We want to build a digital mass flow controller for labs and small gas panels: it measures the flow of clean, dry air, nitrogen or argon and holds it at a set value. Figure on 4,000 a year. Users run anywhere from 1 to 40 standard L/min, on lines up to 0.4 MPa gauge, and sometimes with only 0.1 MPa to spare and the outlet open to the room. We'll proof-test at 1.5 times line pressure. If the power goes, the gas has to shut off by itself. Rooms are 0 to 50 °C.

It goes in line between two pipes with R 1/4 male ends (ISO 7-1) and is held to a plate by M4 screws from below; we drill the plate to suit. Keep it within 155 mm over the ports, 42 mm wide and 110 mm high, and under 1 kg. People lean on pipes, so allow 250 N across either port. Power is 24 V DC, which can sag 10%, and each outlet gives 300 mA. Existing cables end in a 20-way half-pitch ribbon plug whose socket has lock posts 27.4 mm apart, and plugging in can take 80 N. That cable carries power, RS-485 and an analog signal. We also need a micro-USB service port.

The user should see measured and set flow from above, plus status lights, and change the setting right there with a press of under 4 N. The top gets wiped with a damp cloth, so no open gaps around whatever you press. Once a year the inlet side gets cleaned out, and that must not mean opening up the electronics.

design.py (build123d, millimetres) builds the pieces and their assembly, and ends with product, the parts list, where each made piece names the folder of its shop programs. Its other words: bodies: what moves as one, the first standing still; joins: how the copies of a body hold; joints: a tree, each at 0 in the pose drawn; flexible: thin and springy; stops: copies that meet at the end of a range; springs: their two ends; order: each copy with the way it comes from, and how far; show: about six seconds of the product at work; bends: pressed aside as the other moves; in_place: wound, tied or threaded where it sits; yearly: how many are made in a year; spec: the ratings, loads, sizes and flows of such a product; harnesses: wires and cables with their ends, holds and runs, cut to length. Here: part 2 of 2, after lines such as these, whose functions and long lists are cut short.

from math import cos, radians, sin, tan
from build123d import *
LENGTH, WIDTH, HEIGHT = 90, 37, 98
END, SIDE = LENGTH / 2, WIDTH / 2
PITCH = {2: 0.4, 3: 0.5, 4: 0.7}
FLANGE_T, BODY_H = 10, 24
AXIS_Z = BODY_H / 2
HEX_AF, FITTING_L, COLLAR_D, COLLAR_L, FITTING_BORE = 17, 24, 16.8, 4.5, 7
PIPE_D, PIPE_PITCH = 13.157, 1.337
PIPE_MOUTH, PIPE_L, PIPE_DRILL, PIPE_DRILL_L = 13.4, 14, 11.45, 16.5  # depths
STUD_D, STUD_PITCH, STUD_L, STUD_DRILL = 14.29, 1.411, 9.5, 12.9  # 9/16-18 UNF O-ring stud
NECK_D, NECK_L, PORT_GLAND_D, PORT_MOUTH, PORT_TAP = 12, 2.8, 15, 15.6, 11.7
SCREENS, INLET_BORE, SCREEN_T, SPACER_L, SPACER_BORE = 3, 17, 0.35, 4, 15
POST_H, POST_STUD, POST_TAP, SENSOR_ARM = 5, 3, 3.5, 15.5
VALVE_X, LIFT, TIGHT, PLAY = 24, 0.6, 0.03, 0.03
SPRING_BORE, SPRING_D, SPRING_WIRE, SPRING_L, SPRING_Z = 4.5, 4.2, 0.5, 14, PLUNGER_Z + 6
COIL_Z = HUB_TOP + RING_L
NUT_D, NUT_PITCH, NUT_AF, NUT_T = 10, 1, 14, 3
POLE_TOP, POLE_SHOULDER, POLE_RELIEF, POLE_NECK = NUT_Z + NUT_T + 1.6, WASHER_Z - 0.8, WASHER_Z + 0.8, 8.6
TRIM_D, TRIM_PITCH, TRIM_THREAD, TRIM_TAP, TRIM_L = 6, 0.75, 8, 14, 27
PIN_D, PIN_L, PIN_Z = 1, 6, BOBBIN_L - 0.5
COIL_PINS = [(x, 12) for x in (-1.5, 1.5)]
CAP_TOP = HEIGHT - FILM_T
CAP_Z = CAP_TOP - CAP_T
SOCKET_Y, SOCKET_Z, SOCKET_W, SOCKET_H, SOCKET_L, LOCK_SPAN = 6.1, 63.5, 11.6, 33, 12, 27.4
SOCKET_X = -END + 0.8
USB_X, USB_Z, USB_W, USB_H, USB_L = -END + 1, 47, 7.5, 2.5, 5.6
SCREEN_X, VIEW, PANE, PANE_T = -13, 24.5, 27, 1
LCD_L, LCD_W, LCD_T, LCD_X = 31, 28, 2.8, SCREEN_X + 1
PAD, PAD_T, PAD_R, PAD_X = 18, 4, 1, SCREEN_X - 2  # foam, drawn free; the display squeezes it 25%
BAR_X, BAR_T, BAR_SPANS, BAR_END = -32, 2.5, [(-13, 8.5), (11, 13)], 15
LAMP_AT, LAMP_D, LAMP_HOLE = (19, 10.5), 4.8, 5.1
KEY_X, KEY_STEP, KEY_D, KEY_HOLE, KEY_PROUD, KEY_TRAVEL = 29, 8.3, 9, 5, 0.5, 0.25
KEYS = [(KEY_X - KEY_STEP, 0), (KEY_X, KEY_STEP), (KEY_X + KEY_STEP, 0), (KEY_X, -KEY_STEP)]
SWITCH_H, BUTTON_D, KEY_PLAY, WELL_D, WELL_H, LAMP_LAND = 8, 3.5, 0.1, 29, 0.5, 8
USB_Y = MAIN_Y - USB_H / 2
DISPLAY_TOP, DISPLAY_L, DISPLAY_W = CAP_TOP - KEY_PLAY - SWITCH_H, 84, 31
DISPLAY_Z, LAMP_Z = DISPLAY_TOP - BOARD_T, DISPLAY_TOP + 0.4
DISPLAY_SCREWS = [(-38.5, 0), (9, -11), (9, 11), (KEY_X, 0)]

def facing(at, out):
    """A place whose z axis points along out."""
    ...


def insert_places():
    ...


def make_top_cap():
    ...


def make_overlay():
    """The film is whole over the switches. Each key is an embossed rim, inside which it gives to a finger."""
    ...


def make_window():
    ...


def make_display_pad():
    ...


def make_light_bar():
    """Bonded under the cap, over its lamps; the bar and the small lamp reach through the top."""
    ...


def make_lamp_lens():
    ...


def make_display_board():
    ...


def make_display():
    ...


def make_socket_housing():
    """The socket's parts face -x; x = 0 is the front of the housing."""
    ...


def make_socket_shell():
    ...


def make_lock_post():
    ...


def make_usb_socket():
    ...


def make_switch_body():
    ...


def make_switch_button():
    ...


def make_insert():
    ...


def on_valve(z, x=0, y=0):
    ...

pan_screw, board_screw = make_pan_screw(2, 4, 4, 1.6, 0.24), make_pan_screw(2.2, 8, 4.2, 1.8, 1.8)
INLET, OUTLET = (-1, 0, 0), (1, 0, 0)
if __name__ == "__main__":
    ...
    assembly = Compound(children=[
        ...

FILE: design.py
        Pos(SOCKET_X, SOCKET_Y, SOCKET_Z) * make_socket_housing(),  # Socket housing-1
        Pos(SOCKET_X, SOCKET_Y, SOCKET_Z) * make_socket_shell(),  # Socket shell-1
        *[facing((SOCKET_X, SOCKET_Y, SOCKET_Z), INLET) * Rot(Z=a) * Pos(Y=-LOCK_SPAN / 2) * make_lock_post() for a in (0, 180)],  # Lock post
        Pos(USB_X, USB_Y, USB_Z) * make_usb_socket(),  # USB socket-1
        Location() * make_top_cap(),  # Top cap-1
        *[place * make_insert() for place in insert_places()],  # Insert
        Pos(0, 0, CAP_TOP) * make_overlay(),  # Overlay-1
        Pos(SCREEN_X, 0, CAP_TOP - PANE_T) * make_window(),  # Window-1
        Pos(LCD_X, 0, CAP_Z - LCD_T) * make_display(),  # Display-1
        Pos(PAD_X, 0, DISPLAY_TOP) * make_display_pad(),  # Display pad-1
        Plane.YZ.location * Pos(0, LAMP_Z, BAR_X - BAR_T / 2) * make_light_bar(),  # Light bar-1
        Pos(*LAMP_AT, LAMP_Z) * make_lamp_lens(),  # Lamp lens-1
        Pos(0, 0, DISPLAY_Z) * make_display_board(),  # Display board-1
        *[facing((x, y, DISPLAY_Z), (0, 0, -1)) * board_screw for x, y in DISPLAY_SCREWS],  # Board screw
        *[Pos(x, y, DISPLAY_TOP) * Rot(Z=90) * make_switch_body() for x, y in KEYS],  # Switch body
        *[Pos(x, y, DISPLAY_TOP) * make_switch_button() for x, y in KEYS],  # Switch button
    ])


def made(name, material, finish, **more):
    return {name: {"folder": name.lower().replace(" ", "_"), "material": material, "finish": finish, **more}}


def thread(male, d, pitch, start, end):
    return {"male": male, "d": d, "pitch": pitch, "from": [0, 0, start], "to": [0, 0, end]}


def copies(name, first, last):
    return [f"{name}-{n}" for n in range(first, last + 1)]


def put(way, *names, travel=40):
    return {"put": list(names), "from": way, "travel": travel}


def harness(name, after, socket, far_end, way, nets, gauge, amps, **run):
    colours = {"+3V3": "orange", "+24V": "red", "GND": "black"}
    return {"name": name, "after": after, "ends": {"main": {"board": "Main board-1", "ref": socket, "after": "Case screw-2"}, "far": far_end},
            "runs": [{"via": ["main", *way, "far"], **run}],
            "wires": [[net, f"main.{n}", f"far.{n}", f"{gauge} {colours.get(net, 'white')}", amps] for n, net in enumerate(nets, 1)]}


LEFT, RIGHT, FRONT, REAR, BELOW, ABOVE = [-1, 0, 0], [1, 0, 0], [0, -1, 0], [0, 1, 0], [0, 0, -1], [0, 0, 1]
WETTED, MAGNETIC, CASE_BLACK = "stainless steel 316L", "stainless steel 430", "#302e2f plastic"
SOCKET = "20-way half-pitch ribbon (MDR) socket, right angle, with lock posts"
SWITCH = "tactile switch 6 x 6 x 8, surface mount, 1 N"
KEY_NUMBERS = range(1, len(KEYS) + 1)
DISPLAY_NETS = ["+3V3", "GND", "KEYS", "LED_ALM", "LED_COM", "LED_OK", "LCD_RST", "LCD_CS", "LCD_SCK", "LCD_DC", "LCD_SDA", "GND"]
SENSOR_NETS = ["+3V3", "GND", "SDA", "SCL"]
COIL_NETS = ["+24V", "COIL"]
PIN_TOP = COIL_Z + PIN_Z + PIN_L

product = {
    "name": "Digital mass flow controller",
    "yearly": 4000,
    "pieces": {
        **made("Flow body", WETTED, "stainless", threads=[{"male": False, "d": STUD_D, "pitch": STUD_PITCH, "from": [END - NECK_L, 0, AXIS_Z], "to": [END - PORT_TAP, 0, AXIS_Z]}]),
        **made("Inlet flange", WETTED, "stainless", threads=[thread(False, STUD_D, STUD_PITCH, -NECK_L, -FLANGE_T)]),
        **made("Fitting", WETTED, "stainless", threads=[thread(True, STUD_D, STUD_PITCH, -NECK_L, -STUD_L), thread(False, PIPE_D, PIPE_PITCH, FITTING_L, FITTING_L - PIPE_L)]),
        **made("Spacer ring", WETTED, "stainless"),
        **made("Laminar element", "stainless steel 316", "stainless"),
        **made("Element sleeve", WETTED, "stainless"),
        **made("Sensor clamp", "stainless steel 304", "stainless"),
        **made("Valve seat", WETTED, "stainless"),
        **made("Valve stem", WETTED, "stainless"),
        **made("Guide spring", "stainless spring steel 301", "stainless", flexible=True),
        **made("Stem sleeve", WETTED, "stainless"),
        **made("Spring spacer", WETTED, "stainless"),
        **made("Plunger", MAGNETIC, "stainless"),
        **made("Plunger seal", "rubber FKM", "black rubber"),
        **made("Return spring", "stainless steel 304", "stainless"),
        **made("Valve guide", WETTED, "stainless"),
        **made("Pole", MAGNETIC, "stainless", threads=[thread(False, TRIM_D, TRIM_PITCH, POLE_TOP, POLE_TOP - TRIM_TAP), thread(True, NUT_D, NUT_PITCH, POLE_TOP, POLE_RELIEF)]),
        **made("Adjusting screw", WETTED, "stainless", threads=[thread(True, TRIM_D, TRIM_PITCH, TRIM_L, TRIM_L - TRIM_THREAD)]),
        **made("Yoke ring", "mild steel S235", "nickel"),
        **made("Yoke plate", "mild steel S235", "nickel"),
        **made("Coil can", "mild steel S235", "nickel"),
        **made("Bobbin", "PBT-GF30", "black plastic"),
        **made("Winding", "copper winding", "copper"),
        **made("Front case", "PC-ABS", CASE_BLACK),
        **made("Rear case", "PC-ABS", CASE_BLACK),
        **made("Top cap", "PC-ABS", "#444243 plastic"),
        **made("Overlay", "PC", "#08080a plastic", flexible=True),
        **made("Socket label", "PET", "#26262a plastic"),
        **made("Window", "acrylic", "clear"),
        **made("Display pad", "foam", "black rubber"),
        **made("Light bar", "acrylic", "#62f018 plastic"),
        **made("Lamp lens", "PC", "#d8742e plastic"),
        **made("Main board", "FR4", "green plastic"),
        **made("Display board", "FR4", "green plastic"),
        **made("Sensor board", "FR4", "green plastic"),
        "Screen": {"bought": "woven filter mesh disc 16.9, 60 mesh, 316", "material": "stainless steel 316", "finish": "stainless", "grams": 0.2},
        "Sensor cell": {"bought": "thermal flow sensor chip in a keyed, glass-sealed header, 6 pins, 3.3 V 0.02 W", "material": WETTED, "finish": "stainless", "grams": 7},
        "Display": {"bought": "1.4 inch colour TFT display with solder tail, 3.3 V 0.1 W", "material": "glass", "finish": "#1d4c8c plastic", "grams": 4},
        "Socket housing": {"bought": SOCKET, "material": "PBT-GF30", "finish": "black plastic", "grams": 5},
        "Socket shell": {"bought": SOCKET, "material": "steel", "finish": "nickel", "grams": 1},
        "Lock post": {"bought": SOCKET, "material": "zinc", "finish": "chrome", "grams": 0.7},
        "USB socket": {"bought": "micro-USB B socket, surface mount", "material": "stainless steel 304", "finish": "nickel", "grams": 0.3},
        "Switch body": {"bought": SWITCH, "material": "pa6", "finish": "black plastic", "grams": 0.25},
        "Switch button": {"bought": SWITCH, "material": "pom", "finish": "grey plastic", "grams": 0.058},
        "Wave washer": {"bought": "wave spring washer 16.6 x 14 x 0.25, stainless, 1.7 free, 20 N", "material": "stainless spring steel 301", "finish": "stainless",
                        "grams": 0.12, "flexible": True},
        "Coil pin": {"bought": "tinned solder pin 1 x 6", "material": "brass", "finish": "nickel", "grams": 0.04},
        "Coil nut": {"bought": "thin panel nut M10x1, hexagon 14, 3 thick, brass", "material": "brass", "finish": "nickel", "grams": 2.51,
                     "threads": [thread(False, NUT_D, NUT_PITCH, 0, NUT_T)]},  # runs free; seated with 2 N m
        "Coil washer": {"bought": "small plain washer ISO 7092, 10.5 x 18 x 1.6", "material": "steel", "finish": "zinc steel", "grams": 2.1},
        "Standoff": {"bought": "male-female hexagon standoff M2 x 5 + 3, 4 across flats, brass", "material": "brass", "finish": "brass", "grams": 0.58,
                     "threads": [thread(True, 2, PITCH[2], -0.6, -POST_STUD), thread(False, 2, PITCH[2], POST_H, POST_H - POST_TAP)]},
        "Case screw": {"bought": "countersunk cross-head screw ISO 7046 M3x6", "material": "steel", "finish": "blackened steel", "grams": 0.4,
                       "threads": [thread(True, 3, PITCH[3], -1.5, -6)]},
        "Flange screw": {"bought": "ISO4762 M4x10", "finish": "stainless"},
        "Cap screw": {"bought": "ISO4762 M3x8", "finish": "stainless"},
        "Pan screw": {"bought": "ISO7045 M2x4"},
        "Board screw": {"bought": "TAPPING 2.2x8"},
        "Insert": {"bought": "INSERT M3x4"},
        "Face O-ring": {"bought": "ORING 18x1.5", "material": "rubber FKM"},
        "Port O-ring": {"bought": "ORING 12x2", "material": "rubber FKM"},
        "Stem O-ring": {"bought": "ORING 3x1", "material": "rubber FKM"},
    },
    "bodies": {"frame": ["Flow body-1"], "plunger": ["Plunger-1", "Valve stem-1", "Plunger seal-1", "Stem sleeve-1"],
               **{f"key {n}": [f"Switch button-{n}"] for n in KEY_NUMBERS}},
    "joins": [
        ["Laminar element-1", "Element sleeve-1", "braze"], ["Valve seat-1", "Flow body-1", "press"],
        ["Plunger seal-1", "Valve stem-1", "overmould"], ["Valve stem-1", "Plunger-1", "press"],
        ["Pole-1", "Valve guide-1", "weld"],  # laser seam all round, without filler, flush and gas-tight
        ["Adjusting screw-1", "Pole-1", "glue"],  # thread sealant, which a screwdriver breaks for resetting
        ["Winding-1", "Bobbin-1", "glue"],  # wound on and varnished
        *[[other, pin, how] for pin in copies("Coil pin", 1, 2) for other, how in (("Bobbin-1", "overmould"), ("Winding-1", "solder"))],
        ["Sensor cell-1", "Sensor board-1", "solder"], ["Display-1", "Display board-1", "solder"],
        ["Socket housing-1", "Main board-1", "solder"], ["USB socket-1", "Main board-1", "solder"],
        *[[f"Switch body-{n}", "Display board-1", "solder"] for n in KEY_NUMBERS],
        *[[insert, "Top cap-1", "press"] for insert in copies("Insert", 1, 4)],  # knurled and heat-set
        *[[name, "Top cap-1", "glue"] for name in ("Window-1", "Overlay-1", "Light bar-1", "Lamp lens-1")],  # all round, which closes the top
        ["Display pad-1", "Display board-1", "glue"],
        ["Socket label-1", "Front case-1", "glue"], ["Socket label-1", "Rear case-1", "glue"],  # self-adhesive; peeled off to open the case
    ],
    "joints": [
        # The coil lifts it: 0.15 A unseats it, 0.167 A gives 50 L/min at 0.1 MPa. That takes 6.2 N; in air of 60 C there are 7.6 N, and 7 N on a supply 10% low.
        {"name": "valve", "type": "slide", "on": "frame", "moves": "plunger", "at": on_valve(10), "axis": ABOVE, "range": [0, LIFT]},
        *[{"name": f"key {n}", "type": "slide", "on": "frame", "moves": f"key {n}", "at": [x, y, DISPLAY_TOP + SWITCH_H], "axis": BELOW, "range": [0, KEY_TRAVEL]}
          for n, (x, y) in enumerate(KEYS, 1)],
    ],
    "stops": [{"joint": "valve", "at": 0, "between": ["Plunger seal-1", "Valve seat-1"]},
              {"joint": "valve", "at": LIFT, "between": ["Plunger-1", "Valve guide-1"]}],
    "springs": [{"copy": "Return spring-1", "from": ["plunger", on_valve(SPRING_Z)], "to": ["frame", on_valve(SPRING_Z + SPRING_L)]}],
    "bends": [["Guide spring-1", "Valve stem-1"], ["Guide spring-2", "Stem sleeve-1"]],
    "order": [
        {"group": "element", "steps": [{"put": ["Element sleeve-1"]}, put(LEFT, "Laminar element-1")]},
        {"put": ["Flow body-1"]},
        put(ABOVE, "Valve seat-1"), put(LEFT, "Wave washer-1", travel=50), put(LEFT, "@element", travel=50),
        *[put(LEFT, f"{name}-{n + 1}") for n in range(SCREENS) for name in ("Screen", "Spacer ring")],
        put(LEFT, "Face O-ring-1"), put(LEFT, "Inlet flange-1"), put(LEFT, *copies("Flange screw", 1, 4)),
        {"group": "inlet", "steps": [{"put": ["Fitting-1"]}, put(RIGHT, "Port O-ring-1")]}, put(LEFT, "@inlet"),
        {"group": "outlet", "steps": [{"put": ["Fitting-2"]}, put(LEFT, "Port O-ring-2")]}, put(RIGHT, "@outlet"),
        {"group": "adjuster", "steps": [{"put": ["Adjusting screw-1"]}, put(BELOW, "Stem O-ring-1")]},
        {"group": "plunger", "steps": [{"put": ["Valve stem-1"]}, put(BELOW, "Plunger seal-1"),
                                       *[put(ABOVE, name) for name in ("Guide spring-1", "Stem sleeve-1", "Spring spacer-1", "Guide spring-2", "Plunger-1")]]},
        {"group": "guide", "steps": [{"put": ["Valve guide-1"]}, put(ABOVE, "Pole-1"), put(ABOVE, "@adjuster")]},
        *[put(ABOVE, name) for name in ("Wave washer-2", "Spacer ring-4", "Face O-ring-3", "@plunger", "Return spring-1", "@guide")],
        put(ABOVE, *copies("Cap screw", 5, 8), travel=70),
        {"group": "coil", "steps": [{"put": ["Bobbin-1"]}, put(ABOVE, *copies("Coil pin", 1, 2)), {"put": ["Winding-1"], "in_place": "wound"}]},
        *[put(ABOVE, name, travel=50) for name in ("Yoke ring-1", "@coil", "Coil can-1", "Yoke plate-1", "Coil washer-1", "Coil nut-1")],
        {"group": "sensor", "steps": [{"put": ["Sensor clamp-1"]}, put(BELOW, "Sensor cell-1"), put(ABOVE, *copies("Standoff", 1, 2)),
                                      put(ABOVE, "Sensor board-1"), put(ABOVE, *copies("Pan screw", 1, 2))]},
        put(ABOVE, "Face O-ring-2"), put(ABOVE, "@sensor"), put(ABOVE, *copies("Cap screw", 1, 4)),
        {"group": "main board", "steps": [{"put": ["Main board-1"]}, put(FRONT, "USB socket-1"),
                                          put(REAR, "Socket housing-1", "Socket shell-1", *copies("Lock post", 1, 2))]},
        {"group": "front", "steps": [{"put": ["Front case-1"]}, {"put": ["@main board"], "path": [[1.8, 0, 0], [0, 30, 0]]}, put(REAR, *copies("Board screw", 1, 4))]},
        put(FRONT, "@front"), put(FRONT, *copies("Case screw", 1, 2)),
        {"group": "display board", "steps": [{"put": ["Display board-1"]}, *[put(ABOVE, f"Switch body-{n}", f"Switch button-{n}") for n in KEY_NUMBERS],
                                             put(ABOVE, "Display pad-1"), put(ABOVE, "Display-1")]},
        {"group": "top", "steps": [{"put": ["Top cap-1"]}, put(FRONT, *copies("Insert", 1, 2)), put(REAR, *copies("Insert", 3, 4)),
                                   put(ABOVE, "Window-1"), put(ABOVE, "Overlay-1"), put(BELOW, "Light bar-1", "Lamp lens-1"),
                                   put(BELOW, "@display board"), put(BELOW, *copies("Board screw", 5, 8))]},
        put(ABOVE, "@top"), put(FRONT, *copies("Case screw", 3, 4)),
        put(REAR, "Rear case-1"), put(REAR, *copies("Case screw", 5, 8)), put(LEFT, "Socket label-1"),
    ],
    "harnesses": [
        # The display's lead has a service loop: the top lifts off, still working, to reach the valve's adjusting screw.
        harness("Display", "Case screw-2", "J5", {"board": "Display board-1", "ref": "J1"}, [70], DISPLAY_NETS, "AWG30", 0.05),
        harness("Sensor", "Case screw-2", "J4", {"board": "Sensor board-1", "ref": "J1"}, [34], SENSOR_NETS, "AWG30", 0.02),
        harness("Valve", "Coil nut-1", "J3", {"on": "Coil pin-1", "by": "solder", "at": on_valve(PIN_TOP, 0, COIL_PINS[0][1]), "out": ABOVE,
                                              "pins": {str(n): on_valve(PIN_TOP, x, y) for n, (x, y) in enumerate(COIL_PINS, 1)}},
                [40], COIL_NETS, "AWG26 PTFE", 0.25, cover="sleeve"),
    ],
    "show": [{"light": True, "seconds": 0.6},
             {"move": {"key 2": KEY_TRAVEL}, "seconds": 0.4}, {"move": {"key 2": 0}, "seconds": 0.4}, {"move": {"valve": LIFT}, "seconds": 1.8},
             {"move": {"key 4": KEY_TRAVEL}, "seconds": 0.4}, {"move": {"key 4": 0}, "seconds": 0.4}, {"move": {"valve": 0}, "seconds": 1.8}],
    "spec": {
        "size": [LENGTH + 2 * FITTING_L, WIDTH, HEIGHT + KEY_PROUD], "grams": 870, "volts": 24, "watts": 4, "bar": 5, "range_c": [-10, 60], "meets": ["N2", "Ar", "air"],
        "mates": [["Fitting-1", "Rp1/4", [-END - FITTING_L, 0, AXIS_Z], LEFT], ["Fitting-2", "Rp1/4", [END + FITTING_L, 0, AXIS_Z], RIGHT], ["Flow body-1", "M4"]],
        "wetted": ["Flow body-1", "Inlet flange-1", *copies("Fitting", 1, 2), *copies("Screen", 1, SCREENS), *copies("Spacer ring", 1, SCREENS + 1),
                   "Laminar element-1", "Element sleeve-1", *copies("Wave washer", 1, 2), "Sensor cell-1", "Valve seat-1", "Valve stem-1", "Plunger seal-1",
                   *copies("Guide spring", 1, 2), "Stem sleeve-1", "Spring spacer-1", "Plunger-1", "Return spring-1", "Valve guide-1", "Pole-1", "Adjusting screw-1",
                   *copies("Face O-ring", 1, 3), *copies("Port O-ring", 1, 2), "Stem O-ring-1"],
        "flows": [{"of": "nitrogen", "bar": 5, "in": [2 - END - FITTING_L, 0, AXIS_Z], "out": [END + FITTING_L - 2, 0, AXIS_Z], "open": {"valve": LIFT}, "shut": {"valve": 0}}],
        "loads": [{"in": "Flow body-1", "bar": 5}, {"in": "Valve guide-1", "bar": 5},
                  {"on": "Socket housing-1", "newtons": 100, "way": RIGHT}, {"on": "Fitting-1", "newtons": 300, "way": BELOW}],  # a hand on the plug; a pipe, with the body bolted down
    },
}
